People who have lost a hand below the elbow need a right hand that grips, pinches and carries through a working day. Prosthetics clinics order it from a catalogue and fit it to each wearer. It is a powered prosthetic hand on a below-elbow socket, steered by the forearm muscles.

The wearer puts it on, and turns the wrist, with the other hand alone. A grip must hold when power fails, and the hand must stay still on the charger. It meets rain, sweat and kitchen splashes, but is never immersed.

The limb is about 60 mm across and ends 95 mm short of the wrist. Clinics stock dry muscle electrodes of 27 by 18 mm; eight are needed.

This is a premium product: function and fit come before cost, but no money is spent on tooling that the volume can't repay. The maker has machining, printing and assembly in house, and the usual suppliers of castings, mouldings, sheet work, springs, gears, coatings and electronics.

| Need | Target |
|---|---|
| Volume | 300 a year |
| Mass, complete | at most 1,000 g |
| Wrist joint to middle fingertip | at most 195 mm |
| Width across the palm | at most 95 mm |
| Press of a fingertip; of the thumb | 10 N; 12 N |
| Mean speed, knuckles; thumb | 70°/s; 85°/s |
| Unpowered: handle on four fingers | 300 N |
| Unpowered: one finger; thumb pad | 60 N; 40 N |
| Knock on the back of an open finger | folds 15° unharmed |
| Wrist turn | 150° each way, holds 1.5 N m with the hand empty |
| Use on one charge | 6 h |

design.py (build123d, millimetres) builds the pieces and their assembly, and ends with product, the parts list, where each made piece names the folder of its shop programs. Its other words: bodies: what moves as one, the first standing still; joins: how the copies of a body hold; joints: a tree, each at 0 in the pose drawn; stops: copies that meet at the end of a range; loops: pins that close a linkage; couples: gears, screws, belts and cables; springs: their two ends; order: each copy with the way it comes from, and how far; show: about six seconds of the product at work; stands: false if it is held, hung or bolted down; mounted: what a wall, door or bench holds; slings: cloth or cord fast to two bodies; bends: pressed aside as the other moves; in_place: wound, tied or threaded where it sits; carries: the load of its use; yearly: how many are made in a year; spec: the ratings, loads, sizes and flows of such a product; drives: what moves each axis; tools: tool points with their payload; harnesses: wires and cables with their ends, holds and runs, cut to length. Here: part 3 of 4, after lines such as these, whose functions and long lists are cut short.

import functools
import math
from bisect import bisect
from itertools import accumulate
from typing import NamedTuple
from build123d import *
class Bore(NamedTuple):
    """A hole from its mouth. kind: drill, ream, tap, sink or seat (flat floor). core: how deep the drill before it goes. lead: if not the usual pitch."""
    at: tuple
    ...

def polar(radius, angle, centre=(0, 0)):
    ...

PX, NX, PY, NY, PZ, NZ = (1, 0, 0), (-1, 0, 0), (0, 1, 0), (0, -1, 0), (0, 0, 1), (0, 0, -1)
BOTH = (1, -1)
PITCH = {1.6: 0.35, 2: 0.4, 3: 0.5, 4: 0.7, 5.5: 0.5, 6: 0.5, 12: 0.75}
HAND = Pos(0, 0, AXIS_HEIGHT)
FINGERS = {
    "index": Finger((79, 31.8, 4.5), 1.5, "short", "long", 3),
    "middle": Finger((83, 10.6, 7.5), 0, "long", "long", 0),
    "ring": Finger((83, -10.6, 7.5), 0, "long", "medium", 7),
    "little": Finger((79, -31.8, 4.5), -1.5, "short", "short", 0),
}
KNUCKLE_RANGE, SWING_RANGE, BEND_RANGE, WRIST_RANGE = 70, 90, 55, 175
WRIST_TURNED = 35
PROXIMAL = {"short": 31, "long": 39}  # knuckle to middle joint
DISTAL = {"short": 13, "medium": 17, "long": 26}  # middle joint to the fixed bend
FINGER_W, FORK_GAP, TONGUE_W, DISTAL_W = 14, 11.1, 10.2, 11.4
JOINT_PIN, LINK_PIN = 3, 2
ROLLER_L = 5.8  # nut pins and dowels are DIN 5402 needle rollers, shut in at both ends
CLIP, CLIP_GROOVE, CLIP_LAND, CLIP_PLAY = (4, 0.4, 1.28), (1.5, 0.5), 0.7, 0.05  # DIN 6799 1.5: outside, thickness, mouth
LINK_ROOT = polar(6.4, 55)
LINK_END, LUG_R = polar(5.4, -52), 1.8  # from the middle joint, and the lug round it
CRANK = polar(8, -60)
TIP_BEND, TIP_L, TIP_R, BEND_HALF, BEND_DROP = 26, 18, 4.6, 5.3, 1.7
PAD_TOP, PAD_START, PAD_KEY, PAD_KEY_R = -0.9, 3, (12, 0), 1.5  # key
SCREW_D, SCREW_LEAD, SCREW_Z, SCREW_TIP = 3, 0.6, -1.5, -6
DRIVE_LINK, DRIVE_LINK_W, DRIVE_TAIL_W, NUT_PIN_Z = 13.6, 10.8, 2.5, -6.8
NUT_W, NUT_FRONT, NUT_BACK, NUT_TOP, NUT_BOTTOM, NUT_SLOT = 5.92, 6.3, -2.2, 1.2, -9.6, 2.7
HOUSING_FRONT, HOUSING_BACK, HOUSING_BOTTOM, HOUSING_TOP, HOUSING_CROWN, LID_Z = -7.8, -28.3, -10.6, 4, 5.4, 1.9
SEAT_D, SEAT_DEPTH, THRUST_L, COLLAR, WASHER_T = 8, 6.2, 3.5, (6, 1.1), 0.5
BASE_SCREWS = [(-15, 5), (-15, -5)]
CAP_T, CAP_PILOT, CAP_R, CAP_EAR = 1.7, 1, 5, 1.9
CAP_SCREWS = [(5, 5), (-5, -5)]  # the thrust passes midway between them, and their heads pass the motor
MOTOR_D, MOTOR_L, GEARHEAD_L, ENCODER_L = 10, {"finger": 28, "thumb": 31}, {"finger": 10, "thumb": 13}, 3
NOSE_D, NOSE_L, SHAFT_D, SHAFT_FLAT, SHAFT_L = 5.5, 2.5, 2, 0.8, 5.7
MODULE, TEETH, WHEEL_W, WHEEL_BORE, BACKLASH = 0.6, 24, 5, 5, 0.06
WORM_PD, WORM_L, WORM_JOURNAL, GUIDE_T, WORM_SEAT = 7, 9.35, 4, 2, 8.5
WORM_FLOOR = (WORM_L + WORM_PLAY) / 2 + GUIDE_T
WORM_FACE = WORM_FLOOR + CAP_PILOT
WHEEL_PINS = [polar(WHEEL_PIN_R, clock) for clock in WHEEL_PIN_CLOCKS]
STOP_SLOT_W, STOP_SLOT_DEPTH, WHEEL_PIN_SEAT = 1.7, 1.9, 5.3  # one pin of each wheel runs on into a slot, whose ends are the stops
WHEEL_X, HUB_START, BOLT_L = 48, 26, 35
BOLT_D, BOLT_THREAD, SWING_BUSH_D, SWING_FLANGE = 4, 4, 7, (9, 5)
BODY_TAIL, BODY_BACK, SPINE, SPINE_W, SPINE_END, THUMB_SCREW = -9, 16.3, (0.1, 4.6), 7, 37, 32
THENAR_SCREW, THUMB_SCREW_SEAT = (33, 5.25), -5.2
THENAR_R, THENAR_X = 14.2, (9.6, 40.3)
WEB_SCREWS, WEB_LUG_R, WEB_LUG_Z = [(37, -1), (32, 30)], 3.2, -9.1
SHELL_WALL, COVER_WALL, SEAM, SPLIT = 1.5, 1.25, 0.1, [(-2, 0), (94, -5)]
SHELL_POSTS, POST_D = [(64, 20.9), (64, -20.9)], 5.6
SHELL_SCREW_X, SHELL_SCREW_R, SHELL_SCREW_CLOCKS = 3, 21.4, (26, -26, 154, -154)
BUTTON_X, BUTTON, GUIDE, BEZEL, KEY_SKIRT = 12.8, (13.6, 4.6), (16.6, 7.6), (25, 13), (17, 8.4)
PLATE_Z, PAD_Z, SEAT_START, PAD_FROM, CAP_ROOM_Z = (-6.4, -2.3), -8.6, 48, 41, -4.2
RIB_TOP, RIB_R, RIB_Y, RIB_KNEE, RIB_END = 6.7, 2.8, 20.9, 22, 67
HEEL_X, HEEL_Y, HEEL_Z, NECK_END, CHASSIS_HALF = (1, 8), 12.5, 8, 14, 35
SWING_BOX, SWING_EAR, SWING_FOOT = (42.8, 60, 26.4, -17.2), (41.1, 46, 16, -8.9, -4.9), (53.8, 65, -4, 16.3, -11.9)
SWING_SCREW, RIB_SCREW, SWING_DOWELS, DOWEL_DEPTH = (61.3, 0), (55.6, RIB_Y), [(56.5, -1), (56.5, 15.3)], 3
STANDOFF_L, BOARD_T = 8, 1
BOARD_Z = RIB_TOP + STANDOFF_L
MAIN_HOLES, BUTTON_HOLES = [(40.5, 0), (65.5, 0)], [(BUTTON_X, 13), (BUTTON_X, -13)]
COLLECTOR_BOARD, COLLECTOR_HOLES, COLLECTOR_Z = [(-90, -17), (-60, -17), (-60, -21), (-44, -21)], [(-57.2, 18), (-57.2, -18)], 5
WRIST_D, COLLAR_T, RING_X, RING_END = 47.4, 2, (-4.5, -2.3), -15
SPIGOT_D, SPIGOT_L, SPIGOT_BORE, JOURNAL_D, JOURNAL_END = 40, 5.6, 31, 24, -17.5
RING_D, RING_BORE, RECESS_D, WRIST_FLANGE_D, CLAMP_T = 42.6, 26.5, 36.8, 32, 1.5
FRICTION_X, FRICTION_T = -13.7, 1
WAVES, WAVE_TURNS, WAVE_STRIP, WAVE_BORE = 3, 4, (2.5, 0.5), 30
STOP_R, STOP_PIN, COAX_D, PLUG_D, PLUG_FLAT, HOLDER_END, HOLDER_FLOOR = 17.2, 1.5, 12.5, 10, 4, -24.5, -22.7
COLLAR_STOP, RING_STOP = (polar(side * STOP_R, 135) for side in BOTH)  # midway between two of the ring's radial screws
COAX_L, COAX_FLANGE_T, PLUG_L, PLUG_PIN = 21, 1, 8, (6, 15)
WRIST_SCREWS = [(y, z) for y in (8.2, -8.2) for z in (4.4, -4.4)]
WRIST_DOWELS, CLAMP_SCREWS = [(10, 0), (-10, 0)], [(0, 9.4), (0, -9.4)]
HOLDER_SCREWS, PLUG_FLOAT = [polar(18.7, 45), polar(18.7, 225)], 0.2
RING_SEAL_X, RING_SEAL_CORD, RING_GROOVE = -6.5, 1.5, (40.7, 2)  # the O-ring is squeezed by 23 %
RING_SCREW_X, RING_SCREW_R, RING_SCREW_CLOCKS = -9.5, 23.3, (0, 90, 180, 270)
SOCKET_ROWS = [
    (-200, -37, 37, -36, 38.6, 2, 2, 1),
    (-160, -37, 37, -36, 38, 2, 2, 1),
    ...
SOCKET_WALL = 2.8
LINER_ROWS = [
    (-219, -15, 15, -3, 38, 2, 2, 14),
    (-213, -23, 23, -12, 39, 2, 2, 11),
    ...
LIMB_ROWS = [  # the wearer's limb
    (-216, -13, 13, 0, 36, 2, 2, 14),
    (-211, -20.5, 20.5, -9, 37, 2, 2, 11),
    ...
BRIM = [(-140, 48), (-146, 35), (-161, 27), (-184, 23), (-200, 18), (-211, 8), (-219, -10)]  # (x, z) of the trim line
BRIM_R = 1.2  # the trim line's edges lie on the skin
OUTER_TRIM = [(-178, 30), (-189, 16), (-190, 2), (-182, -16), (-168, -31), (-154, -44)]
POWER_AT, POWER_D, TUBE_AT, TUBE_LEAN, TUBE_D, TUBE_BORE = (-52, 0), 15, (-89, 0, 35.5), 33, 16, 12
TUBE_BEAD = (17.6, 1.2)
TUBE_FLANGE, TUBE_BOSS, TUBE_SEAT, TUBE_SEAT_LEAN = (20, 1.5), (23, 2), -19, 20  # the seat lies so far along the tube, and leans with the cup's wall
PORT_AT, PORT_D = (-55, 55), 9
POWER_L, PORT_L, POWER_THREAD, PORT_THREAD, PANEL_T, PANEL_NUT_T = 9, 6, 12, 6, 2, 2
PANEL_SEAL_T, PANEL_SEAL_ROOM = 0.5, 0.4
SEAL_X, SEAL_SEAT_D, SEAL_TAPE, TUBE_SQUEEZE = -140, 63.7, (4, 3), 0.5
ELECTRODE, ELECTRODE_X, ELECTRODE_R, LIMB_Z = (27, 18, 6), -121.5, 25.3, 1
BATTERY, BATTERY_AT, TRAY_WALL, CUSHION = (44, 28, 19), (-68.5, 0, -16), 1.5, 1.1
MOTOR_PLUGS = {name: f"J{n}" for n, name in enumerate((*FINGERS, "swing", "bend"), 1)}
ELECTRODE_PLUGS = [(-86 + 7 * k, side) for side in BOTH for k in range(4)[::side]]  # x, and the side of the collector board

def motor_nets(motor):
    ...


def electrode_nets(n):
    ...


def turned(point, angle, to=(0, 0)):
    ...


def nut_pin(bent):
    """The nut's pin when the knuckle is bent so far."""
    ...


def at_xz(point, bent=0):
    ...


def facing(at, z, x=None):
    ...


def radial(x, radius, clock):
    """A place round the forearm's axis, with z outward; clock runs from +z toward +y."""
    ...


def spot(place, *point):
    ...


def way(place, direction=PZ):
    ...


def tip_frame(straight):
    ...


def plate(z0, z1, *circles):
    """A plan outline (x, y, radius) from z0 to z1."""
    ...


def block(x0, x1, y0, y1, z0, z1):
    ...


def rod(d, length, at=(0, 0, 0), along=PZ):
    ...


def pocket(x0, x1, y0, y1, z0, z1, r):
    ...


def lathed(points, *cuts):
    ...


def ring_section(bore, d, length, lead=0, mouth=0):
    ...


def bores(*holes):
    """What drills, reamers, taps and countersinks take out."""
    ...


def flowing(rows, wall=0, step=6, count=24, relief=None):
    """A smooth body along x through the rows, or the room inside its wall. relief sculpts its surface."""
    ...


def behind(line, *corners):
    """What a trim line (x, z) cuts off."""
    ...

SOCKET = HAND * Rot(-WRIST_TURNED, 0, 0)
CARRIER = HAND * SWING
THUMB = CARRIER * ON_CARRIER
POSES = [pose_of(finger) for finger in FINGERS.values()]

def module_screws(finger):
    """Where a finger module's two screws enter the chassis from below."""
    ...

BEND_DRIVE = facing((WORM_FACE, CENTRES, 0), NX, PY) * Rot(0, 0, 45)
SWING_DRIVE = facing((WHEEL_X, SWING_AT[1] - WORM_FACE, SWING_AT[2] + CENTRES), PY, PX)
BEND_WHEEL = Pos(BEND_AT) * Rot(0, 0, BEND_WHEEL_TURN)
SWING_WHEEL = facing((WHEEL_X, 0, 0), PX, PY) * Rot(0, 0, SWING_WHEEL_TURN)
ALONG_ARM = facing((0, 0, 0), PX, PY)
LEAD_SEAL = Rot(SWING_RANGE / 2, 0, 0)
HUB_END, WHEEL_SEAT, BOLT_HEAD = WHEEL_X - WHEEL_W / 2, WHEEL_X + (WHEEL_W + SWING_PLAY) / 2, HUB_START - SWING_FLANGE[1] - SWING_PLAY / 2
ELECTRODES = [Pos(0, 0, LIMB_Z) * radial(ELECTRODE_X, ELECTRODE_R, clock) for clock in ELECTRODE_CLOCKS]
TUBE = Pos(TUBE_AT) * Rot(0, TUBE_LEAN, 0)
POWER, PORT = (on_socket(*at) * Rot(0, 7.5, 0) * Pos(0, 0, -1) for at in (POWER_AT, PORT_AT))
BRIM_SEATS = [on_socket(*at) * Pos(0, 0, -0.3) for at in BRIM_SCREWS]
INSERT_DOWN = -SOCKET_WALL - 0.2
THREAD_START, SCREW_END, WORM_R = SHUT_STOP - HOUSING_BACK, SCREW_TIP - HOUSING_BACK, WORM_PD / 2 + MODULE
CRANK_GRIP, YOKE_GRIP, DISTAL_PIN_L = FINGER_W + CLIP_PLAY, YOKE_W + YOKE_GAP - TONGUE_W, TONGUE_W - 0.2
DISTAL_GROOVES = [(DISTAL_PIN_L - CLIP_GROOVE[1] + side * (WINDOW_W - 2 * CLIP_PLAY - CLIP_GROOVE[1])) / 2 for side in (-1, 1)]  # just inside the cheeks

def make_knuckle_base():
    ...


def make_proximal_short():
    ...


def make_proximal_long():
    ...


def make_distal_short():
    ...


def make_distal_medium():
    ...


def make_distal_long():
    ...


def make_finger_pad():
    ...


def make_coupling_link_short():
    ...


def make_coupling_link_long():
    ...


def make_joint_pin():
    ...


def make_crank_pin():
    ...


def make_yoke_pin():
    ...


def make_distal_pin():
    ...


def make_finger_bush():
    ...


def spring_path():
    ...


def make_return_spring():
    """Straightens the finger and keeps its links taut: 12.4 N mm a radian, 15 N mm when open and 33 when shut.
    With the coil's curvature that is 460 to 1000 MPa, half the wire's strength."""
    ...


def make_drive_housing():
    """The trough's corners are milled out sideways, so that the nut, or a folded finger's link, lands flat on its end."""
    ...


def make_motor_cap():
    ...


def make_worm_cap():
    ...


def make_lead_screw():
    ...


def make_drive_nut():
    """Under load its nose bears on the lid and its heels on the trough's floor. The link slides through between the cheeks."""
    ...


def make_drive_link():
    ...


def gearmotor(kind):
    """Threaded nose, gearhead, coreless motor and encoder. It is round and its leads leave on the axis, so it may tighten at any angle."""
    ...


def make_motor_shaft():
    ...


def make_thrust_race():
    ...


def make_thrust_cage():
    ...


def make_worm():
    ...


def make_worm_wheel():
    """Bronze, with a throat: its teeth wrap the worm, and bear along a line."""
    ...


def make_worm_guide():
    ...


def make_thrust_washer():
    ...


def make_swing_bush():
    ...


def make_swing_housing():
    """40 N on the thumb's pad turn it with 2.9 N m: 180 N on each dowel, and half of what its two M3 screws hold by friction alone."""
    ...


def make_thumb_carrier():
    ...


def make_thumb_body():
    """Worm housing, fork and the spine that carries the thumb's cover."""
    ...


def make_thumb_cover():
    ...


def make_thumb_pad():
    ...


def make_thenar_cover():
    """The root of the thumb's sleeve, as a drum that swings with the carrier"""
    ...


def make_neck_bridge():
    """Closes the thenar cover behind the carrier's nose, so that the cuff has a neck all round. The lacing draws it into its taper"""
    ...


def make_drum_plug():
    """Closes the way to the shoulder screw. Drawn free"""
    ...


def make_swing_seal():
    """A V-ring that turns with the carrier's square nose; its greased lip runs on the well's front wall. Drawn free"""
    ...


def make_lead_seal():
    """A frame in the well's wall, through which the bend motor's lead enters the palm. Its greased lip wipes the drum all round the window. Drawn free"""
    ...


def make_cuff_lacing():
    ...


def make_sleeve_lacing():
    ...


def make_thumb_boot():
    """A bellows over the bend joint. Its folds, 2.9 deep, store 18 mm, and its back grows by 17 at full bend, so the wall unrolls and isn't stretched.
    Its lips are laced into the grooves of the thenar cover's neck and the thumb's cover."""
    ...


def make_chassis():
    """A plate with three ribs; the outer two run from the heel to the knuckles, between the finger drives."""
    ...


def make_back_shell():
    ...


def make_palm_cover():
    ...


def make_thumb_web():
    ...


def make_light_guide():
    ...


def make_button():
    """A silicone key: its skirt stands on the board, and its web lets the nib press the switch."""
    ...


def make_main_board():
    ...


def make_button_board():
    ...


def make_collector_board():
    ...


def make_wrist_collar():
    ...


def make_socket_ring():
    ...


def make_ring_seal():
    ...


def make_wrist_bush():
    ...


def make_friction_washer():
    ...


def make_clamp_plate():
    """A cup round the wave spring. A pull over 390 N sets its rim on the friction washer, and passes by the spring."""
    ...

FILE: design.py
def make_wave_spring():
    (wide, thick), outer, steps = WAVE_STRIP, WAVE_BORE / 2 - 0.2, 36
    rise = thick + 0.03
    wave = FRICTION_X - FRICTION_T + 0.2 - JOURNAL_END - thick - rise * (WAVE_TURNS - 0.5 / WAVES)

    def edge(r):
        return Edge.make_spline([(*polar(r, 360 * k / steps), rise * k / steps + wave * math.sin(math.pi * WAVES * k / steps) ** 2) for k in range(WAVE_TURNS * steps - 2)])
    with BuildPart() as spring:
        add(Solid.extrude(Face.make_surface_from_curves(edge(outer - wide), edge(outer)), (0, 0, thick)))
    return spring.part


def make_coaxial_bushing():
    r, inner = COAX_D / 2 - 0.02, PLUG_PIN[0] / 2 + 0.02
    return lathed([(inner, 0), (6.95, 0), (6.95, COAX_FLANGE_T), (r, COAX_FLANGE_T), (r, COAX_L), (0, COAX_L), (0, PLUG_PIN[1]), (inner, PLUG_PIN[1])])


def make_coaxial_plug():
    r, pin, tip = PLUG_D / 2, PLUG_PIN[0] / 2, PLUG_PIN[1] - 0.05
    return lathed([(0, -PLUG_L), (r, -PLUG_L), (r, -0.05), (pin, -0.05), (pin, tip), (0, tip)], block(PLUG_FLAT, r, -r, r, -PLUG_L, HOLDER_FLOOR + 0.1 - JOURNAL_END))


def make_plug_holder():
    """The slip ring's plug floats in the keyhole, which only keeps it from turning. A key reaches the wrist screws through the floor."""
    r, inner, floor = RING_D / 2 - 0.2, WRIST_FLANGE_D / 2 + 0.5, HOLDER_FLOOR
    keyhole = rod(PLUG_D + 2 * PLUG_FLOAT, 5, (0, 0, HOLDER_END)) & block(-6, PLUG_FLAT + PLUG_FLOAT, -6, 6, HOLDER_END, RING_END)
    access = [rod(4, 5, (*turned(screw, WRIST_TURNED), HOLDER_END)) for screw in WRIST_SCREWS]
    screws = [cut for x, y in HOLDER_SCREWS for cut in (rod(2.3, 12, (x, y, HOLDER_END)), rod(5.2, 1, (x, y, HOLDER_END)))]
    return lathed([(0, HOLDER_END), (r, HOLDER_END), (r, RING_END), (inner, RING_END), (inner, floor), (0, floor)], keyhole, *access, *screws)


# ---------------------------------------------------------------- Sockets
def make_outer_socket():
    panels = (POWER, POWER_THREAD, POWER_D), (PORT, PORT_THREAD, PORT_D)
    with BuildPart() as socket:
        add(flowing(SOCKET_ROWS, step=8))
        add(flowing(SOCKET_ROWS, SOCKET_WALL, 8).cut(block(RING_END, 0, -40, 40, -40, 40), *(seat * rod(d + 8, PANEL_T + 0.5, along=NZ) for seat, d, _ in panels)), mode=Mode.SUBTRACT)
        add(bores(Bore((RING_X[0] + 0.1, 0, 0), NX, RING_D + 0.4, RING_X[0] - HOLDER_END + 0.5, sink=RING_D + 1.4)), mode=Mode.SUBTRACT)
        add([behind(BRIM, (-240, 60)), behind(OUTER_TRIM, (-240, -50), (-240, 50))], mode=Mode.SUBTRACT)
        screws = BRIM_SEATS + [radial(RING_SCREW_X, RING_SCREW_R, clock) for clock in RING_SCREW_CLOCKS]
        add([seat * rod(3.4, 4, along=NZ).fuse(rod(6.2, 3)) for seat in screws], mode=Mode.SUBTRACT)
        add([seat * rod(d + 0.2, 5, along=NZ).fuse(rod(rim + 0.3, 4, (0, 0, -PANEL_SEAL_ROOM)), rod(d + 6, 4, (0, 0, -PANEL_T), NZ))
             for seat, d, rim in panels], mode=Mode.SUBTRACT)
        add(TUBE * rod(TUBE_D - TUBE_SQUEEZE, 30, (0, 0, -15)), mode=Mode.SUBTRACT)
    return socket.part


def on_tube_seat(d, z0, z1):
    """A round about the pull-in tube, from z0 to z1 above its flange's seat."""
    return rod(d, 60, (0, 0, -40)) & at_xz((0, TUBE_SEAT), TUBE_SEAT_LEAN) * block(-30, 30, -30, 30, z0, z1)


def make_inner_socket():
    """The cup for the limb, with the elbow brim, the electrode windows and the battery's tray."""
    (x, _, z), half, end = spot(Pos(BATTERY_AT), 0, 0, -CUSHION), BATTERY[1] / 2 + CUSHION, BATTERY[0] / 2 + CUSHION
    long, wide = ELECTRODE[0] / 2 + 0.15, ELECTRODE[1] / 2 + 0.15
    with BuildPart() as socket:
        add(flowing(LINER_ROWS, step=4))
        add(rod(SEAL_SEAT_D, SEAL_TAPE[0] + 2, (SEAL_X - 2, 0, LIMB_Z), PX))
        add(ALONG_ARM * pocket(-half - TRAY_WALL, half + TRAY_WALL, z - TRAY_WALL, 20, -102, x + end + TRAY_WALL, 3 + TRAY_WALL) & block(-102, 0, -30, 30, -30, COLLECTOR_Z))
        add([rod(5.4, 9, (*hole, COLLECTOR_Z), NZ) for hole in COLLECTOR_HOLES])
        add([ALONG_ARM * pocket(-half, half, z, 20, x - end, x + end, 3), block(x, 0, -half + 2, half - 2, z + 5, 20)], mode=Mode.SUBTRACT)
        add(TUBE * on_tube_seat(TUBE_BOSS[0], -5, TUBE_BOSS[1]))
        add([flowing(LIMB_ROWS, step=4), behind(BRIM, (-240, 60))], mode=Mode.SUBTRACT)
        fillet(socket.faces().filter_by(GeomType.EXTRUSION).edges(), BRIM_R)
        add(TUBE * on_tube_seat(TUBE_FLANGE[0], -1, 1.5))
        add([place * pocket(-long, long, -wide, wide, 0, 12, 2).fuse(pocket(-long, long, 2 - wide, wide - 2, -4, 0, 2)) for place in ELECTRODES], mode=Mode.SUBTRACT)
        add([*(seat * rod(4, 10, along=NZ) for seat in BRIM_SEATS), *(rod(1.7, 7, (*hole, COLLECTOR_Z), NZ) for hole in COLLECTOR_HOLES),
             TUBE * rod(TUBE_D - TUBE_SQUEEZE, 26, along=NZ).fuse(on_tube_seat(TUBE_FLANGE[0] + 0.3, -8, 0))], mode=Mode.SUBTRACT)
    return socket.part


def tube_form():
    own, (flange, flange_t), (bead, proud) = TUBE.inverse(), TUBE_FLANGE, TUBE_BEAD
    with BuildPart() as form:
        add(rod(bead, 20, (0, 0, -10)))
        add(own * flowing(SOCKET_ROWS, step=8), mode=Mode.SUBTRACT)
        add([on_tube_seat(TUBE_D, 0, 30), on_tube_seat(flange, -flange_t, 0)])
        add(own * flowing(SOCKET_ROWS, -proud, 8), mode=Mode.INTERSECT)
    return form.part


def tube_bore():
    return rod(TUBE_BORE, 60, (0, 0, -40))


def make_pull_in_tube():
    """The wearer draws the donning sock out through it. That pulls its flange onto the seat in the limb's cup, where it seals; the bead outside keeps it from slipping in."""
    form = tube_form()
    with BuildPart() as tube:
        add(form)
        add(tube_bore(), mode=Mode.SUBTRACT)
        fillet(tube.faces().filter_by(GeomType.PLANE).sort_by(Axis.Z)[0].inner_wires()[0].edges(), 1.2)
    return tube.part


def make_socket_seal():
    """Keeps sweat and rain from the battery. Drawn free: the outer socket squeezes it by 30 %."""
    return lathed(ring_section(SEAL_SEAT_D, SEAL_SEAT_D + 2 * SEAL_TAPE[1], SEAL_TAPE[0]))


def make_electrode():
    long, wide = ELECTRODE[0] / 2, ELECTRODE[1] / 2
    with BuildPart() as electrode:
        add(pocket(-long, long, -wide, wide, 0, ELECTRODE[2], 2))
        fillet(electrode.edges().group_by(Axis.Z)[-1], 1.2)
        add(pocket(-long, long, 2 - wide, wide - 2, -0.8, 0, 2))
        add([pocket(x - 2, x + 2, -5.5, 5.5, -1.5, -0.8, 1) for x in (-10, 0, 10)])
    return electrode.part


def make_battery():
    with BuildPart() as battery:
        Box(*BATTERY, align=(Align.CENTER, Align.CENTER, Align.MIN))
        fillet(battery.edges().filter_by(Axis.X), 2.5)
    return battery.part


def make_battery_tape():
    with BuildPart() as tape:
        Box(BATTERY[0] - 4, BATTERY[1] - 6, CUSHION, align=(Align.CENTER, Align.CENTER, Align.MAX))
    return tape.part


def make_power_switch():
    r = POWER_D / 2
    return lathed([(0, -POWER_L), (POWER_THREAD / 2, -POWER_L), (POWER_THREAD / 2, 0), (r, 0), (r, 1.2), (r - 0.6, 1.8), (r - 2.3, 1.8), (r - 2.3, -3), (0, -3)])


def make_power_key():
    r = POWER_D / 2 - 2.4
    return lathed([(0, -3), (r, -3), (r, 1.6), (r - 0.8, 2.1), (0, 2.1)])


def make_charging_port():
    r = PORT_D / 2
    return lathed([(0, -PORT_L), (PORT_THREAD / 2, -PORT_L), (PORT_THREAD / 2, 0), (r, 0), (r, 1.2), (r - 1, 1.2), (r - 1, 0.4), (0.8, 0.4), (0.8, 0.9), (0, 0.9)])


# ---------------------------------------------------------------- Standard parts
def hexagon(flats, z0, z1):
    return plate(z0, z1, *((*polar(flats / math.sqrt(3), 60 * k), 0) for k in range(6)))


def shank(d, length):
    return [(0, -length), (0.38 * d, -length), (d / 2, 0.12 * d - length)]


def cap_screw(d, length):
    head, key = {1.6: (3, 1.5), 2: (3.8, 1.5), 3: (5.5, 2.5)}[d]
    return lathed([*shank(d, length), (d / 2, 0), (head / 2, 0), (head / 2, 0.9 * d), (0.46 * head, d), (0, d)], hexagon(key, 0.45 * d, d))


def pan_screw(d, length, head=4, height=1.6):
    cross = [block(-1.1, 1.1, -0.25, 0.25, 0.7, height), block(-0.25, 0.25, -1.1, 1.1, 0.7, height)]
    return lathed([*shank(d, length), (d / 2, 0), (head / 2, 0), (head / 2, 0.5 * height), (0.44 * head, 0.8 * height), (0.3 * head, height), (0, height)], *cross)


def tapping_screw(length):
    return pan_screw(2.2, length, 4.2, 1.8)


def sunk_screw(length):
    return lathed([*shank(2, length), (1, -1.24), (2.24, 0), (0, 0)], hexagon(1.3, -0.88, 0))


def button_screw(length):
    return lathed([*shank(3, length), (1.5, 0), (2.85, 0), (2.85, 0.25), (2.6, 0.7), (2, 1.25), (1.2, 1.65), (0, 1.65)], hexagon(2, 0.66, 1.65))


def panel_seal(d, rim):
    return lathed(ring_section(d, rim - 0.4, PANEL_SEAL_T))


def panel_nut(d):
    with BuildPart() as nut:
        add(hexagon(d + 2, 0, PANEL_NUT_T))
        add(rod(d, PANEL_NUT_T), mode=Mode.SUBTRACT)
    return nut.part


def dowel(d, length):
    r, c = d / 2, d / 10
    return lathed([(0, 0), (r - c, 0), (r, c), (r, length - c), (r - c, length), (0, length)])


def make_pin_clip():
    """Its mouth faces +x."""
    d, thick, mouth = CLIP
    with BuildPart() as clip:
        with BuildSketch():
            Circle(d / 2)
            Circle(CLIP_GROOVE[0] / 2, mode=Mode.SUBTRACT)
            Polygon((0, -mouth / 2), (0.8, -mouth / 2), (d / 2, -0.75), (d / 2, 0.75), (0.8, mouth / 2), (0, mouth / 2), align=None, mode=Mode.SUBTRACT)
        extrude(amount=thick)
    return clip.part


def spring_pin(length):
    """1.75 across when free; drawn as it sits in its hole"""
    return lathed(ring_section(0.9, 1.5, length, 0.15), block(0, 1, -0.05, 0.05, 0, length))


def make_shoulder_screw():
    r = WHEEL_BORE / 2
    return lathed([*shank(BOLT_D, BOLT_L + BOLT_THREAD), (BOLT_D / 2, -BOLT_L), (r, -BOLT_L), (r, 0), (4, 0), (4, 4), (0, 4)], hexagon(2.5, 1.6, 4))


def make_standoff():
    with BuildPart() as standoff:
        add([hexagon(3.5, 0, STANDOFF_L), rod(2, 3.5, along=NZ)])
        add(rod(2, 5, (0, 0, STANDOFF_L), NZ), mode=Mode.SUBTRACT)
    return standoff.part


def make_insert():
    return lathed([(1.5, -3), (2, -3), (2, 0), (1.5, 0)])


# ---------------------------------------------------------------- Assembly
def pinned(place, point, start):
    """A place on a finger's pin, from y = start toward +y."""
    return place * facing((point[0], start, point[1]), PY, PX)


def in_groove(pin, z, mouth):
    """A clip's place on a link pin, with its mouth so many degrees up from the fingertip's side."""
    return pin * Pos(0, 0, z + (CLIP_GROOVE[1] - CLIP[1]) / 2) * Rot(0, 0, -mouth)


def poses_with(**size):
    (field, value), = size.items()
    return [pose for pose, finger in zip(POSES, FINGERS.values()) if getattr(finger, field) == value]


WORM_DRIVES = [HAND * SWING_DRIVE, THUMB * BEND_DRIVE]
WORMS = [WORM_DRIVES[0] * Rot(0, 0, -90), WORM_DRIVES[1] * Rot(0, 0, -45)]
DRIVES = [pose.drive for pose in POSES] + WORM_DRIVES
MOTORS = [drive * Pos(0, 0, -CAP_T) for drive in DRIVES]
HINGES = [place for pose, f in zip(POSES, FINGERS.values()) for place in (pose.proximal, pose.proximal * Pos(PROXIMAL[f.proximal], 0, 0))]
CRANK_PINS = [pinned(pose.proximal, CRANK, -FINGER_W / 2) for pose in POSES]
YOKE_PINS = [pinned(pose.base, LINK_ROOT, -YOKE_GRIP / 2) for pose in POSES]
DISTAL_PINS = [pinned(pose.distal, LINK_END, -DISTAL_PIN_L / 2) for pose in POSES]
CLIPS = [clip for crank, yoke, far in zip(CRANK_PINS, YOKE_PINS, DISTAL_PINS)
         for clip in (*(in_groove(far, z, 90) for z in DISTAL_GROOVES), in_groove(crank, CRANK_GRIP, 90), in_groove(yoke, YOKE_GRIP, -90))]

WRIST, RING = HAND * ALONG_ARM, SOCKET * ALONG_ARM
KEYPAD = HAND * Pos(BUTTON_X, 0, BOARD_Z + BOARD_T)

if __name__ == "__main__":
    def copies(piece, places):
        return [place * piece for place in places]

    assembly = Compound(children=[
        SOCKET * make_inner_socket(),  # Inner socket-1
        SOCKET * make_outer_socket(),  # Outer socket-1
        SOCKET * Pos(SEAL_X, 0, LIMB_Z) * ALONG_ARM * make_socket_seal(),  # Socket seal-1
        SOCKET * TUBE * make_pull_in_tube(),  # Pull-in tube-1
        *copies(make_insert(), [SOCKET * seat * Pos(0, 0, INSERT_DOWN) for seat in BRIM_SEATS]),  # Brim insert
        *copies(button_screw(6), [SOCKET * seat for seat in BRIM_SEATS]),  # Brim screw
        *copies(make_electrode(), [SOCKET * place for place in ELECTRODES]),  # Electrode
        SOCKET * Pos(BATTERY_AT) * make_battery_tape(),  # Battery tape-1
        SOCKET * Pos(BATTERY_AT) * make_battery(),  # Battery-1
        SOCKET * Pos(0, 0, COLLECTOR_Z) * make_collector_board(),  # Collector board-1
        *copies(tapping_screw(6.5), [SOCKET * Pos(x, y, COLLECTOR_Z + BOARD_T) for x, y in COLLECTOR_HOLES]),  # Collector screw
        SOCKET * POWER * make_power_switch(),  # Power switch-1
        SOCKET * POWER * make_power_key(),  # Power key-1
        SOCKET * PORT * make_charging_port(),  # Charging port-1
        SOCKET * POWER * Pos(0, 0, -PANEL_SEAL_ROOM) * panel_seal(POWER_THREAD, POWER_D),  # Switch seal-1
        SOCKET * PORT * Pos(0, 0, -PANEL_SEAL_ROOM) * panel_seal(PORT_THREAD, PORT_D),  # Port seal-1
        SOCKET * POWER * facing((0, 0, -PANEL_T), NZ) * panel_nut(POWER_THREAD),  # Switch nut-1
        SOCKET * PORT * facing((0, 0, -PANEL_T), NZ) * panel_nut(PORT_THREAD),  # Port nut-1
        RING * make_socket_ring(),  # Socket ring-1
        RING * Pos(0, 0, RING_SEAL_X) * make_ring_seal(),  # Ring seal-1
        *copies(button_screw(8), [SOCKET * radial(RING_SCREW_X, RING_SCREW_R, clock) for clock in RING_SCREW_CLOCKS]),  # Ring screw
        RING * facing((0, 0, -2 * COLLAR_T), NZ) * make_wrist_bush(),  # Wrist bush-1
        RING * Pos(0, 0, FRICTION_X - FRICTION_T) * make_friction_washer(),  # Friction washer-1
        RING * make_plug_holder(),  # Plug holder-1
        *copies(cap_screw(2, 12), [RING * facing((x, y, HOLDER_END + 1), NZ) for x, y in HOLDER_SCREWS]),  # Holder screw
        RING * Pos(0, 0, JOURNAL_END) * make_coaxial_plug(),  # Coaxial plug-1
        WRIST * Pos(0, 0, JOURNAL_END) * make_coaxial_bushing(),  # Coaxial bushing-1
        *copies(spring_pin(5), [RING * Pos(*RING_STOP, RING_X[1] - 5), WRIST * Pos(*COLLAR_STOP, 0.3 - 2 * COLLAR_T)]),  # Stop pin
        WRIST * make_wrist_collar(),  # Wrist collar-1
        WRIST * Pos(0, 0, JOURNAL_END) * make_wave_spring(),  # Wave spring-1
        WRIST * Pos(0, 0, JOURNAL_END - CLAMP_T) * make_clamp_plate(),  # Clamp plate-1
        *copies(cap_screw(3, 25), [WRIST * facing((x, y, JOURNAL_END - CLAMP_T), NZ) for x, y in WRIST_SCREWS]),  # Wrist screw
        *copies(cap_screw(2, 8), [WRIST * facing((x, y, JOURNAL_END - CLAMP_T), NZ) for x, y in CLAMP_SCREWS]),  # Clamp screw
        *copies(dowel(LINK_PIN, ROLLER_L), [WRIST * facing((x, y, HEEL_X[0] + 3.6), NZ) for x, y in WRIST_DOWELS]),  # Wrist dowel
        HAND * make_chassis(),  # Chassis-1
        *copies(make_drive_housing(), [pose.base for pose in POSES]),  # Drive housing
        *copies(sunk_screw(6), [HAND * facing(at, NZ) for f in FINGERS.values() if f.fan for at in module_screws(f)]),  # Outer module screw
        *copies(sunk_screw(8), [HAND * facing(at, NZ) for f in FINGERS.values() if not f.fan for at in module_screws(f)]),  # Inner module screw
        *copies(make_thrust_race(), [pose.drive * Pos(0, 0, SEAT_DEPTH - THRUST_L) for pose in POSES]),  # Thrust race
        *copies(make_thrust_cage(), [pose.drive * Pos(0, 0, SEAT_DEPTH - THRUST_L) for pose in POSES]),  # Thrust cage
        *copies(make_thrust_washer(), [pose.drive * Pos(0, 0, CAP_PILOT) for pose in POSES]),  # Thrust washer
        *copies(make_lead_screw(), [pose.drive for pose in POSES]),  # Lead screw
        *copies(make_motor_cap(), DRIVES[:4]),  # Motor cap
        *copies(make_worm_cap(), WORM_DRIVES),  # Worm cap
        *copies(cap_screw(2, 5), [drive * facing((x, y, -CAP_T), NZ) for drive in DRIVES for x, y in CAP_SCREWS]),  # Cap screw
        *copies(gearmotor("finger"), MOTORS[:4]),  # Finger motor
        *copies(make_motor_shaft(), [pose.drive * Pos(0, 0, -CAP_T) for pose in POSES]),  # Finger motor shaft
        *copies(make_drive_nut(), [pose.nut for pose in POSES]),  # Drive nut
        *copies(dowel(LINK_PIN, ROLLER_L), [pinned(pose.nut, (0, NUT_PIN_Z), NUT_W / 2 - ROLLER_L) for pose in POSES]),  # Nut pin
        *copies(make_drive_link(), [pose.link for pose in POSES]),  # Drive link
        *copies(make_crank_pin(), CRANK_PINS),  # Crank pin
        *copies(make_knuckle_base(), [pose.base for pose in POSES]),  # Knuckle base
        *copies(pan_screw(2, 6), [pose.base * Pos(x, y, HOUSING_TOP) for pose in POSES for x, y in BASE_SCREWS]),  # Base screw
        *copies(make_finger_bush(), [place * facing((0, side * TONGUE_W / 2, 0), (0, -side, 0)) for pose in POSES for place in (pose.base, pose.distal) for side in BOTH]),  # Finger bush
        *copies(make_joint_pin(), [pinned(place, (0, 0), -FINGER_W / 2) for place in HINGES]),  # Joint pin
        *copies(pan_screw(2, 4), [pinned(place, (0, 0), FINGER_W / 2) for place in HINGES]),  # Pin screw
        *copies(make_proximal_short(), [pose.proximal for pose in poses_with(proximal="short")]),  # Proximal short
        *copies(make_proximal_long(), [pose.proximal for pose in poses_with(proximal="long")]),  # Proximal long
        *copies(make_coupling_link_short(), [pose.coupler for pose in poses_with(proximal="short")]),  # Coupling link short
        *copies(make_coupling_link_long(), [pose.coupler for pose in poses_with(proximal="long")]),  # Coupling link long
        *copies(make_yoke_pin(), YOKE_PINS),  # Yoke pin
        *copies(make_distal_pin(), DISTAL_PINS),  # Distal pin
        *copies(make_pin_clip(), CLIPS),  # Pin clip
        *copies(make_return_spring(), HINGES[1::2]),  # Return spring
        *copies(make_distal_long(), [pose.distal for pose in poses_with(distal="long")]),  # Distal long
        *copies(make_distal_medium(), [pose.distal for pose in poses_with(distal="medium")]),  # Distal medium
        *copies(make_distal_short(), [pose.distal for pose in poses_with(distal="short")]),  # Distal short
        *copies(make_finger_pad(), [pose.distal * tip_frame(DISTAL[f.distal]) for pose, f in zip(POSES, FINGERS.values())]),  # Finger pad
        HAND * make_swing_housing(),  # Swing housing-1
        *copies(dowel(LINK_PIN, ROLLER_L), [HAND * Pos(x, y, PLATE_Z[0] - DOWEL_DEPTH) for x, y in SWING_DOWELS]),  # Swing dowel
        HAND * facing((*SWING_SCREW, SWING_FOOT[4]), NZ) * cap_screw(3, 12),  # Swing screw-1
        HAND * Pos(*RIB_SCREW, RIB_TOP) * cap_screw(3, 20),  # Rib screw-1
        *copies(gearmotor("thumb"), MOTORS[4:]),  # Thumb motor
        *copies(make_motor_shaft(), [worm * Pos(0, 0, -CAP_T) for worm in WORMS]),  # Thumb motor shaft
        *copies(make_worm(), [worm * Pos(0, 0, WORM_FACE) for worm in WORMS]),  # Worm
        *copies(make_worm_guide(), [worm * Pos(0, 0, z) for worm in WORMS for z in (WORM_FACE + WORM_FLOOR - GUIDE_T, CAP_PILOT)]),  # Worm guide
        *copies(make_worm_wheel(), [CARRIER * SWING_WHEEL, CARRIER * BEND_WHEEL]),  # Worm wheel
        *copies(spring_pin(10), [CARRIER * SWING_WHEEL * Pos(*WHEEL_PINS[0], -WHEEL_W / 2 - WHEEL_PIN_SEAT), CARRIER * BEND_WHEEL * Pos(*WHEEL_PINS[1], -5)]),  # Wheel pin
        CARRIER * SWING_WHEEL * Pos(*WHEEL_PINS[1], -WHEEL_W / 2 - WHEEL_PIN_SEAT) * spring_pin(12),  # Swing stop pin-1
        CARRIER * BEND_WHEEL * Pos(*WHEEL_PINS[0], -FINGER_W / 2) * spring_pin(FINGER_W),  # Bend stop pin-1
        CARRIER * make_thumb_carrier(),  # Thumb carrier-1
        CARRIER * facing((HUB_START, 0, 0), PX) * make_swing_bush(),  # Swing bush-1
        CARRIER * facing((BOLT_HEAD, 0, 0), NX) * make_shoulder_screw(),  # Shoulder screw-1
        CARRIER * make_thenar_cover(),  # Thenar cover-1
        CARRIER * make_neck_bridge(),  # Neck bridge-1
        CARRIER * Pos(THENAR_X[0], 0, 0) * ALONG_ARM * make_drum_plug(),  # Drum plug-1
        CARRIER * Pos(THENAR_X[1], 0, 0) * ALONG_ARM * make_swing_seal(),  # Swing seal-1
        THUMB * make_thumb_body(),  # Thumb body-1
        THUMB * Pos(0, 0, -FINGER_W / 2) * dowel(WHEEL_BORE, FINGER_W),  # Thumb pin-1
        THUMB * make_thumb_boot(),  # Thumb boot-1
        THUMB * make_cuff_lacing(),  # Cuff lacing-1
        THUMB * make_sleeve_lacing(),  # Sleeve lacing-1
        THUMB * make_thumb_cover(),  # Thumb cover-1
        THUMB * make_thumb_pad(),  # Thumb pad-1
        *copies(pan_screw(2, 6), [CARRIER * facing((*THENAR_SCREW, -TONGUE_W / 2 - 1.5), NZ), THUMB * facing((THUMB_SCREW, sum(SPINE) / 2, THUMB_SCREW_SEAT), NZ)]),  # Cover screw
        *copies(make_standoff(), [HAND * Pos(x, y, RIB_TOP) for x, y in MAIN_HOLES + BUTTON_HOLES]),  # Standoff
        HAND * Pos(0, 0, BOARD_Z) * make_main_board(),  # Main board-1
        HAND * Pos(0, 0, BOARD_Z) * make_button_board(),  # Button board-1
        *copies(pan_screw(2, 4), [HAND * Pos(x, y, BOARD_Z + BOARD_T) for x, y in MAIN_HOLES + BUTTON_HOLES]),  # Board screw
        KEYPAD * make_button(),  # Button-1
        KEYPAD * make_light_guide(),  # Light guide-1
        HAND * make_back_shell(),  # Back shell-1
        HAND * make_palm_cover(),  # Palm cover-1
        HAND * make_thumb_web(),  # Thumb web-1
        CARRIER * LEAD_SEAL * make_lead_seal(),  # Lead seal-1
        *copies(sunk_screw(6), [HAND * facing((x, y, WEB_LUG_Z), NZ) for x, y in WEB_SCREWS]),  # Web screw
        *copies(cap_screw(1.6, 5), [HAND * radial(SHELL_SCREW_X, SHELL_SCREW_R, clock) for clock in SHELL_SCREW_CLOCKS]),  # Shell screw
        *copies(tapping_screw(22), [HAND * facing((x, y, PAD_Z - SHELL_WALL), NZ) for x, y in SHELL_POSTS]),  # Palm screw
    ])


# ---------------------------------------------------------------- The product
def made(material, finish, *names, **more):
    return {name: {"folder": name.lower().replace(" ", "_").replace("-", "_"), "material": material, "finish": finish, **more} for name in names}


def bought(what, *names, **more):
    return {name: {"bought": what, **more} for name in names}


def thread(d, start, end, male=False, lead=0):
    return {"male": male, "d": d, "pitch": lead or PITCH[d], "from": list(start), "to": list(end)}


def some(piece, count, batch=0):
    """The names of one batch of a piece's copies."""
    return [f"{piece}-{batch * count + k + 1}" for k in range(count)]


def put(names, place=None, direction=PZ, travel=30):
    step = {"put": [names] if isinstance(names, str) else names}
    return step if place is None else {**step, "from": way(place, direction), "travel": travel}


def group(name, *steps):
    return {"group": name, "steps": list(steps)}


def hinge(name, on, moves, place, axis, **more):
    return {"name": name, "type": "hinge", "on": on, "moves": moves, "at": spot(place, 0, 0, 0), "axis": way(place, axis), **more}


def motor_steps(k, cap, motor, shaft):
    """A motor is screwed into its cap, and the cap closes the bore."""
    drive = DRIVES[k]
    return (group(f"motor {k + 1}", put(cap), put([motor, shaft], drive, NZ, 12)),
            [put(f"@motor {k + 1}", drive, NZ, 40), put(some("Cap screw", 2, k), drive, NZ, 40)])


def segments(k):
    """The copies of the three pieces that come in several lengths, for finger k."""
    upto = list(FINGERS.values())[:k + 1]
    near, far = upto[-1].proximal, upto[-1].distal
    number = sum(f.proximal == near for f in upto)
    return f"Proximal {near}-{number}", f"Coupling link {near}-{number}", f"Distal {far}-{sum(f.distal == far for f in upto)}"


def finger_module(k, name):
    finger, pose, n = FINGERS[name], POSES[k], k + 1
    (near, coupler, far), pins, screws, bushes = segments(k), some("Joint pin", 2, k), some("Pin screw", 2, k), some("Finger bush", 4, k)
    shut, opened = (round(nut_pin(end)[0] - nut_pin(finger.bent)[0], 3) for end in (KNUCKLE_RANGE, 0))
    legs, (motor, closing) = spring_path(), motor_steps(k, f"Motor cap-{n}", f"Finger motor-{n}", f"Finger motor shaft-{n}")
    clips = some("Pin clip", 4, k)
    clipping = [put(clip, place, NX, 10) for clip, place in zip(clips, CLIPS[4 * k:])]
    return {
        "bodies": {f"{name} proximal": [near, *pins, *screws, f"Crank pin-{n}", clips[2], f"Return spring-{n}"],
                   f"{name} distal": [far, f"Finger pad-{n}", f"Distal pin-{n}", *clips[:2], *bushes[2:]],
                   f"{name} coupler": [coupler], f"{name} link": [f"Drive link-{n}"], f"{name} nut": [f"Drive nut-{n}", f"Nut pin-{n}"],
                   f"{name} screw": [f"Lead screw-{n}", f"Thrust cage-{n}", f"Finger motor shaft-{n}"]},
        "fixed": [f"{piece}-{n}" for piece in ("Drive housing", "Knuckle base", "Thrust race", "Thrust washer", "Finger motor", "Yoke pin")] + bushes[:2] + clips[3:],
        "joins": [*([bush, f"Knuckle base-{n}", "press"] for bush in bushes[:2]), *([bush, far, "press"] for bush in bushes[2:]), [f"Finger pad-{n}", far, "glue"], *([pin, near, "press"] for pin in pins),
                  [f"Yoke pin-{n}", f"Knuckle base-{n}", "press"], [f"Distal pin-{n}", far, "press"], [f"Crank pin-{n}", near, "press"], [f"Nut pin-{n}", f"Drive nut-{n}", "press"]],
        "joints": [hinge(name, "hand", f"{name} proximal", pose.base, PY, range=[-finger.bent, KNUCKLE_RANGE - finger.bent]),
                   hinge(f"{name} curl", f"{name} proximal", f"{name} distal", pose.distal, PY),
                   hinge(f"{name} coupler", "hand", f"{name} coupler", pose.coupler, PY),
                   {**hinge(f"{name} nut", "hand", f"{name} nut", pose.nut * Pos(0, 0, SCREW_Z), PX, range=[shut, opened]), "type": "slide"},
                   hinge(f"{name} link", f"{name} nut", f"{name} link", pose.link, PY),
                   hinge(f"{name} screw", "hand", f"{name} screw", pose.drive, PZ)],
        "stops": [{"joint": f"{name} nut", "at": shut, "between": [f"Drive nut-{n}", f"Drive housing-{n}"]},
                  {"joint": f"{name} nut", "at": opened, "between": [f"Drive nut-{n}", f"Knuckle base-{n}"]}],
        "loops": [{"between": [f"{name} coupler", f"{name} distal"], "at": spot(pose.distal * at_xz(LINK_END), 0, 0, 0), "axis": way(pose.base, PY)},
                  {"between": [f"{name} link", f"{name} proximal"], "at": spot(pose.proximal * at_xz(CRANK), 0, 0, 0), "axis": way(pose.base, PY)}],
        "couples": [{"follows": f"{name} screw", "drive": f"{name} nut", "ratio": -360 / SCREW_LEAD, "between": [f"Lead screw-{n}", f"Drive nut-{n}"]}],
        "springs": [{"copy": f"Return spring-{n}", "from": [f"{name} proximal", spot(HINGES[2 * k + 1], *(legs[0] @ 0))], "to": [f"{name} distal", spot(HINGES[2 * k + 1], *(legs[2] @ 1))]}],
        # 19 mN m rated and 62 at the 1 A limit. Screw, trough, lid and pins run in MoS2 grease, friction 0.1: screw 38.5 %, nut's guide 89 %, pins 95 %,
        # so 211 N on the open crank's 6.9 arm. 917 rpm make the stroke in 1 s
        "drives": [{"joint": name, "by": [f"Finger motor-{n}", f"Finger motor shaft-{n}"], "rated": 0.45, "peak": 1.45, "speed": 70}],
        "tools": [{"on": f"Finger pad-{n}", "at": spot(pose.distal * tip_frame(DISTAL[finger.distal]), PAD_KEY[0], 0, -TIP_R), "payload_kg": 1}],
        "order": [motor,
                  group(f"{name} nut", put(f"Drive nut-{n}"), put(f"Drive link-{n}", pose.base, PX), put(f"Nut pin-{n}", pose.base, PY)),
                  group(f"{name} base", put(f"Knuckle base-{n}"), put(bushes[0], pose.base, PY), put(bushes[1], pose.base, NY)),
                  group(f"{name} tip", put(far), put(f"Return spring-{n}", pose.distal, NZ), put(bushes[2], pose.base, PY), put(bushes[3], pose.base, NY),
                        put(f"Finger pad-{n}", pose.base, PY)),
                  group(f"{name} finger", put(near), put(coupler, pose.proximal, NX, 50), put(f"@{name} tip", pose.proximal, PX),
                        put(pins[1], pose.base, NY), put([screws[1], f"Distal pin-{n}"], pose.base, PY), *clipping[:2]),
                  group(f"{name} module", put(f"Drive housing-{n}"), put([f"Thrust race-{n}", f"Thrust cage-{n}"], pose.base, NX), put(f"@{name} nut", pose.base, PZ),
                        put(f"Lead screw-{n}", pose.base, NX), put(f"Thrust washer-{n}", pose.base, NX), *closing,
                        put(f"@{name} base", pose.base, PZ), put(some("Base screw", 2, k), pose.base, PZ), put(f"@{name} finger", pose.base, PX),
                        put([pins[0], f"Yoke pin-{n}", f"Crank pin-{n}"], pose.base, NY), put(screws[0], pose.base, PY), *clipping[2:])]}


def leads(copy, place, at, out, row, pitch, by="lead"):
    return {"on": copy, "by": by, "at": spot(place, *at), "out": way(place, out), "row": way(place, row), "pitch": pitch}


def led(place, *points):
    return [spot(place, *point) for point in points]


def tie(copy, place, at, after):
    return {"tie": copy, "at": spot(place, *at), "along": way(place, PY), "after": after}


def harness(name, unit, run, board, ref, nets, wires, pins=None, **more):
    """A unit's wires, crimped into one keyed plug on a board."""
    return {"name": name, "after": board, "ends": {"unit": unit, "plug": {"board": board, "ref": ref, "after": board, "keyed": f"marker sleeve {ref}"}}, "runs": [["unit", *run, "plug"]],
            "wires": [[net, f"unit.{pins[k] if pins else k + 1}", f"plug.{k + 1}", *wire] for k, (net, wire) in enumerate(zip(nets, wires))], **more}


def motor_harness(k, run, **more):
    name, kind, n = list(MOTOR_PLUGS)[k], *(("finger", k + 1) if k < 4 else ("thumb", k - 3))
    unit = leads(f"{kind.title()} motor-{n}", MOTORS[k], (0, 0, -MOTOR_L[kind]), NZ, PY, 0.7)
    wires = [("AWG30 flex red", 0.3), ("AWG30 flex white", 0.3), *((f"AWG32 flex {colour}", 0.01) for colour in ("black", "blue", "yellow", "green"))]
    return harness(f"{name.title()} motor", unit, run, "Main board-1", MOTOR_PLUGS[name], motor_nets(name), wires, **more)


def electrode_harness(k):
    (x, side), lead = ELECTRODE_PLUGS[k], (ELECTRODE[0] / 2, 0, ELECTRODE[2] - 1.6)
    run = [ELECTRODE_LEADS[min(k, 7 - k)], *led(SOCKET * ELECTRODES[k], (25, 0, 2)), *led(SOCKET, (x - 3, side * 25, 10 if ELECTRODES[k].position.Z > 0 else 5))]
    wires = [(f"AWG32 flex {colour}", 0.001) for colour in ("red", "white", "black")]
    return harness(f"Electrode {k + 1}", leads(f"Electrode-{k + 1}", SOCKET * ELECTRODES[k], lead, PX, PY, 0.7), run, "Collector board-1", f"J{k + 1}", electrode_nets(k + 1), wires)


def of_fingers(key):
    return [item for module in MODULES for item in module[key]]


def hand_pose(seconds, swing, bend, *knuckles):
    return {"move": {"thumb swing": swing, "thumb bend": bend, **{name: angle - f.bent for (name, f), angle in zip(FINGERS.items(), knuckles)}}, "seconds": seconds}


MODULES = [finger_module(k, name) for k, name in enumerate(FINGERS)]
(SWING_MOTOR, SWING_CLOSING), (BEND_MOTOR, BEND_CLOSING) = (motor_steps(3 + n, f"Worm cap-{n}", f"Thumb motor-{n}", f"Thumb motor shaft-{n}") for n in (1, 2))
FINGER_MOTOR, THUMB_MOTOR = (f"coreless gear motor 10 mm 7.4 V 1.8 W 22000 rpm 3.2 mNm/A, planetary gearbox {ratio}:1, Hall encoder, axial leads" for ratio in (24, 64))
NOSE_THREAD = [thread(NOSE_D, (0, 0, 0), (0, 0, NOSE_L), True)]
THRUST_BEARING, COAX, POWER_SWITCH = "thrust ball bearing F3-8M 3x8x3.5", "coaxial slip ring 12.5 mm, 6 contacts 2 A, with leads", "latching push switch 12 mm 24 V 5 A IP65"
POWER_WIRES = [(f"AWG26 PTFE {colour}", 0.9) for colour in ("red", "red", "black", "black")]
WRIST_WIRES = POWER_WIRES + [("AWG28 PTFE yellow", 0.01), ("AWG28 PTFE green", 0.01)]
SWING_PINS, BEND_PINS = ["Wheel pin-1", "Swing stop pin-1"], ["Wheel pin-2", "Bend stop pin-1"]
ELECTRODE_LEADS = (50, 40, 50, 70)
STAINLESS = {"finish": "stainless steel", "material": "stainless steel"}
SHELL_GREY, SATIN = "#7b848b paint", "#c2c7d3 anodised aluminium"

product = {
    "name": "Bionic prosthetic hand on a below-elbow socket",
    "yearly": 300,
    "pieces": {
        **made("PA12", "#14171f gloss paint", "Outer socket", "Inner socket"),
        **made("PA12", SHELL_GREY, "Back shell", "Palm cover", "Thumb web", "Thenar cover", "Neck bridge", "Thumb cover"),
        **made("PA12", "black plastic", "Plug holder"),
        **made("resin", "clear", "Light guide"),
        **made("silicone", "#737c82 rubber", "Thumb boot", "Button"),
        **made("silicone", "#d9a679 rubber", "Pull-in tube"),
        **made("rubber NBR", "black rubber", "Swing seal", "Lead seal", flexible=True),
        **made("rubber NBR", "#89929a rubber", "Thumb pad"),
        **made("rubber NBR", "#d5d9dd rubber", "Finger pad"),
        **made("aluminium 7075-T6", SATIN, "Distal short", "Distal medium", "Distal long"),
        **made("aluminium 7075-T6", "#9298ab anodised aluminium", "Proximal short", "Proximal long"),
        **made("aluminium 7075-T6", "polished aluminium", "Knuckle base"),
        **made("aluminium 7075-T6", "aluminium", "Drive housing", "Motor cap", "Worm cap", "Swing housing", "Thumb carrier", "Thumb body"),
        **made("aluminium 6061-T6", "aluminium", "Chassis", "Wrist collar", "Socket ring", "Clamp plate"),
        **made("stainless steel 420", "stainless steel", "Coupling link short", "Coupling link long", "Drive link", "Joint pin", "Crank pin", "Yoke pin", "Distal pin", "Worm"),
        **made("stainless steel 420", "stainless steel", "Lead screw", threads=[thread(SCREW_D, (0, 0, THREAD_START), (0, 0, SCREW_END), True, SCREW_LEAD)]),
        **made("phosphor bronze", "bronze", "Drive nut", threads=[thread(SCREW_D, (NUT_BACK, 0, SCREW_Z), (NUT_FRONT, 0, SCREW_Z), lead=SCREW_LEAD)]),
        **made("phosphor bronze", "bronze", "Finger bush", "Swing bush", "Thrust washer", "Worm guide", "Worm wheel", "Friction washer"),
        **made("acetal (POM)", "black plastic", "Wrist bush"),
        **made("stainless spring steel 301", "stainless steel", "Return spring", flexible=True),
        **made("FR4", "green plastic", "Main board", "Button board", "Collector board"),
        **bought(FINGER_MOTOR, "Finger motor", finish="steel", material="steel", grams=11, threads=NOSE_THREAD),
        **bought(FINGER_MOTOR, "Finger motor shaft", finish="steel", material="steel"),
        **bought(THUMB_MOTOR, "Thumb motor", finish="steel", material="steel", grams=12.5, threads=NOSE_THREAD),
        **bought(THUMB_MOTOR, "Thumb motor shaft", finish="steel", material="steel"),
        **bought(THRUST_BEARING, "Thrust race", "Thrust cage", finish="steel", material="steel", grams=0.4),
        **bought(COAX, "Coaxial bushing", "Coaxial plug", finish="black plastic", material="ABS", grams=4),
        **bought(POWER_SWITCH, "Power switch", finish="#8d979c plastic", material="ABS", grams=2, threads=[thread(POWER_THREAD, (0, 0, 0), (0, 0, -POWER_L), True)]),
        **bought(POWER_SWITCH, "Power key", finish="#8d979c plastic", material="ABS"),
        **bought("magnetic charging socket 2-pin 12 V 2 A", "Charging port", finish="nickel", material="brass", grams=1.5, threads=[thread(PORT_THREAD, (0, 0, 0), (0, 0, -PORT_L), True)]),
        **bought("panel nut M12x0.75, 14 across flats", "Switch nut", finish="nickel", material="brass", threads=[thread(POWER_THREAD, (0, 0, 0), (0, 0, PANEL_NUT_T))]),
        **bought("panel nut M6x0.5, 8 across flats", "Port nut", finish="nickel", material="brass", threads=[thread(PORT_THREAD, (0, 0, 0), (0, 0, PANEL_NUT_T))]),
        **bought("sealing washer 12x14.6x0.5", "Switch seal", finish="black rubber", material="silicone"),
        **bought("sealing washer 6x8.6x0.5", "Port seal", finish="black rubber", material="silicone"),
        **bought("ORING 40x1.5", "Ring seal", finish="black rubber", material="rubber NBR"),
        **bought("silicone blanking plug for a 9 hole", "Drum plug", finish="#737c82 rubber", material="silicone"),
        **bought("waxed polyester lacing cord 1.2x0.4", "Cuff lacing", "Sleeve lacing", finish="#737c82 plastic", material="polyester cord", flexible=True),
        **bought("self-adhesive closed-cell EPDM foam tape 4x3", "Socket seal", finish="black rubber", material="foam"),
        **bought("dry EMG electrode 27x18 with amplifier 3.3 V 1 mA", "Electrode", finish="dark grey plastic", material="ABS", grams=4.5),
        **bought("lithium polymer battery pack 2S 7.4 V 1300 mAh with protection and balancing board and thermistor", "Battery", finish="#3d62a8 plastic", material="plastic", grams=58),
        **bought("double-sided acrylic foam tape 1.1 mm", "Battery tape", finish="grey plastic", material="foam"),
        **bought("nested wave spring for a 30 bore, 4 turns of 2.5x0.5, 330 N at 2.8", "Wave spring", finish="steel", material="spring steel", flexible=True),
        **bought("precision shoulder screw 5x35 M4x4, hardened stainless", "Shoulder screw", **STAINLESS, threads=[thread(BOLT_D, (0, 0, -BOLT_L), (0, 0, -BOLT_L - BOLT_THREAD), True)]),
        **bought("hexagon standoff M2x8 male-female", "Standoff", finish="brass", material="brass",
                 threads=[thread(2, (0, 0, 0), (0, 0, -3.5), True), thread(2, (0, 0, STANDOFF_L), (0, 0, STANDOFF_L - 5))]),
        **bought("slotted spring pin ISO 8752 1.5x5", "Stop pin", finish="steel", material="spring steel"),
        **bought("slotted spring pin ISO 8752 1.5x10, stainless", "Wheel pin", **STAINLESS),
        **bought("slotted spring pin ISO 8752 1.5x12, stainless", "Swing stop pin", **STAINLESS),
        **bought("slotted spring pin ISO 8752 1.5x14, stainless", "Bend stop pin", **STAINLESS),
        **bought(f"hardened needle roller DIN 5402 2x{ROLLER_L} G2, gauge 0/-0.002, stainless", "Nut pin", "Wrist dowel", "Swing dowel", **STAINLESS),
        **bought("DIN6799 1.5", "Pin clip", finish="stainless steel"),
        **bought("hardened dowel pin ISO 8734 5x14, stainless", "Thumb pin", **STAINLESS),
        **bought("ISO4762 M1.6x5", "Shell screw", finish="blackened steel"), **bought("ISO4762 M2x5", "Cap screw"),
        **bought("ISO4762 M2x8", "Clamp screw"), **bought("ISO4762 M2x12", "Holder screw"), **bought("ISO4762 M3x25", "Wrist screw"),
        **bought("ISO4762 M3x12", "Swing screw", finish="stainless steel"), **bought("ISO4762 M3x20", "Rib screw", finish="stainless steel"),
        **bought("ISO7045 M2x4", "Pin screw", "Board screw", finish="stainless steel"), **bought("ISO7045 M2x6", "Base screw", "Cover screw", finish="stainless steel"),
        **bought("ISO10642 M2x6", "Outer module screw"), **bought("ISO10642 M2x8", "Inner module screw"), **bought("ISO10642 M2x6", "Web screw", finish="stainless steel"),
        **bought("ISO7380 M3x6", "Brim screw", finish="blackened steel"), **bought("ISO7380 M3x8", "Ring screw", finish="stainless steel"), **bought("INSERT M3x3", "Brim insert"),
        **bought("TAPPING 2.2x6.5", "Collector screw"), **bought("TAPPING 2.2x22", "Palm screw")},
    "bodies": {
        "socket": ["Inner socket-1"],
        "hand": ["Chassis-1", "Wrist collar-1", "Wave spring-1", "Clamp plate-1", "Coaxial bushing-1", "Stop pin-2", *some("Wrist screw", 4), *of_fingers("fixed"),
                 *some("Clamp screw", 2), *some("Wrist dowel", 2), *some("Motor cap", 4), "Worm cap-1", *some("Cap screw", 10),
                 *some("Base screw", 8), *some("Outer module screw", 4), *some("Inner module screw", 4),
                 "Thumb web-1", "Lead seal-1", *some("Web screw", 2), *some("Swing dowel", 2),
                 "Swing housing-1", "Swing screw-1", "Rib screw-1", "Thumb motor-1", *some("Worm guide", 2), "Shoulder screw-1", *some("Standoff", 4), *some("Board screw", 4),
                 "Main board-1", "Button board-1", "Button-1", "Light guide-1", "Back shell-1", "Palm cover-1", *some("Shell screw", 4), *some("Palm screw", 2)],
        **{name: names for module in MODULES for name, names in module["bodies"].items()},
        "thumb carrier": ["Thumb carrier-1", "Swing bush-1", *some("Worm wheel", 2), *SWING_PINS, *BEND_PINS, "Thenar cover-1", "Cover screw-1",
                          "Neck bridge-1", "Drum plug-1", "Swing seal-1", "Cuff lacing-1"],
        "thumb": ["Thumb body-1", "Thumb pin-1", "Thumb motor-2", "Worm cap-2", *some("Cap screw", 2, 5), *some("Worm guide", 2, 1),
                  "Thumb boot-1", "Sleeve lacing-1", "Thumb cover-1", "Thumb pad-1", "Cover screw-2"],
        "swing worm": ["Worm-1", "Thumb motor shaft-1"],
        "bend worm": ["Worm-2", "Thumb motor shaft-2"]},
    "joins": [*of_fingers("joins"), ["Swing bush-1", "Thumb carrier-1", "press"], ["Thumb pin-1", "Thumb body-1", "press"],
              *([pin, holder, "press"] for n, pins in ((1, SWING_PINS), (2, BEND_PINS)) for pin in pins for holder in ("Thumb carrier-1", f"Worm wheel-{n}")),
              ["Thumb pad-1", "Thumb cover-1", "glue"], ["Thumb boot-1", "Thumb cover-1", "snap"], ["Thumb boot-1", "Thenar cover-1", "snap"],
              ["Cuff lacing-1", "Thumb boot-1", "tie"], ["Sleeve lacing-1", "Thumb boot-1", "tie"], ["Drum plug-1", "Thenar cover-1", "press"],
              *([pin, "Swing housing-1", "press"] for pin in some("Swing dowel", 2)), ["Lead seal-1", "Thumb web-1", "glue"],
              # The covers' seams and the light guide are bedded in neutral silicone sealant, on masked faces; it peels off for service
              ["Palm cover-1", "Back shell-1", "glue"], ["Thumb web-1", "Back shell-1", "glue"], ["Thumb web-1", "Palm cover-1", "glue"],
              ["Neck bridge-1", "Thenar cover-1", "glue"], ["Light guide-1", "Back shell-1", "glue"],
              ["Wrist bush-1", "Socket ring-1", "press"], ["Stop pin-1", "Socket ring-1", "press"], ["Stop pin-2", "Wrist collar-1", "press"],
              *([pin, "Chassis-1", "press"] for pin in some("Wrist dowel", 2)),
              *([name, "Inner socket-1", "glue"] for name in (*some("Electrode", 8), "Battery tape-1", "Socket seal-1")), ["Battery-1", "Battery tape-1", "glue"],
              ["Pull-in tube-1", "Outer socket-1", "snap"],
              *([insert, "Inner socket-1", "press"] for insert in some("Brim insert", 4)),  # knurled and set with heat
              # Each motor's nose is tightened on its shoulder, with threadlocker; all screws in metal have it too, but aren't listed
              *([motor, cap, "glue"] for motor, cap in zip(some("Finger motor", 4) + some("Thumb motor", 2), some("Motor cap", 4) + some("Worm cap", 2)))],
    "joints": [hinge("wrist", "socket", "hand", HAND, PX, range=[-WRIST_RANGE - WRIST_TURNED, WRIST_RANGE - WRIST_TURNED], holds_by=["Wave spring-1", "Friction washer-1"]),
               *of_fingers("joints"),
               hinge("thumb swing", "hand", "thumb carrier", CARRIER * Pos(HUB_END, 0, 0), NX, range=[0, SWING_RANGE]),
               hinge("thumb bend", "thumb carrier", "thumb", THUMB, NZ, range=[0, BEND_RANGE]),
               hinge("swing worm", "hand", "swing worm", WORMS[0] * Pos(0, 0, WORM_FACE), PZ),
               hinge("bend worm", "thumb", "bend worm", WORMS[1] * Pos(0, 0, WORM_FACE), PZ)],

    "stops": [*of_fingers("stops"), *({"joint": "wrist", "at": side * WRIST_RANGE - WRIST_TURNED, "between": some("Stop pin", 2)} for side in BOTH),
              *({"joint": "thumb swing", "at": end, "between": ["Swing stop pin-1", "Swing housing-1"]} for end in (0, SWING_RANGE)),
              *({"joint": "thumb bend", "at": end, "between": ["Thumb body-1", "Bend stop pin-1"]} for end in (0, BEND_RANGE))],
    "loops": of_fingers("loops"),
    "couples": [*of_fingers("couples"),
                {"follows": "swing worm", "drive": "thumb swing", "ratio": -TEETH, "between": ["Worm-1", "Worm wheel-1"]},
                {"follows": "bend worm", "drive": "thumb bend", "ratio": -TEETH, "between": ["Worm-2", "Worm wheel-2"]}],
    "springs": of_fingers("springs"),
    "slings": [["Thumb boot-1", "thumb carrier", "thumb"]],
    # The lead seal's lip trails on the drum, and the gathered folds of the bent thumb's boot lie against the palm
    "bends": [["Lead seal-1", "Thenar cover-1"], ["Thumb boot-1", "Palm cover-1"], ["Thumb boot-1", "Thumb web-1"]],
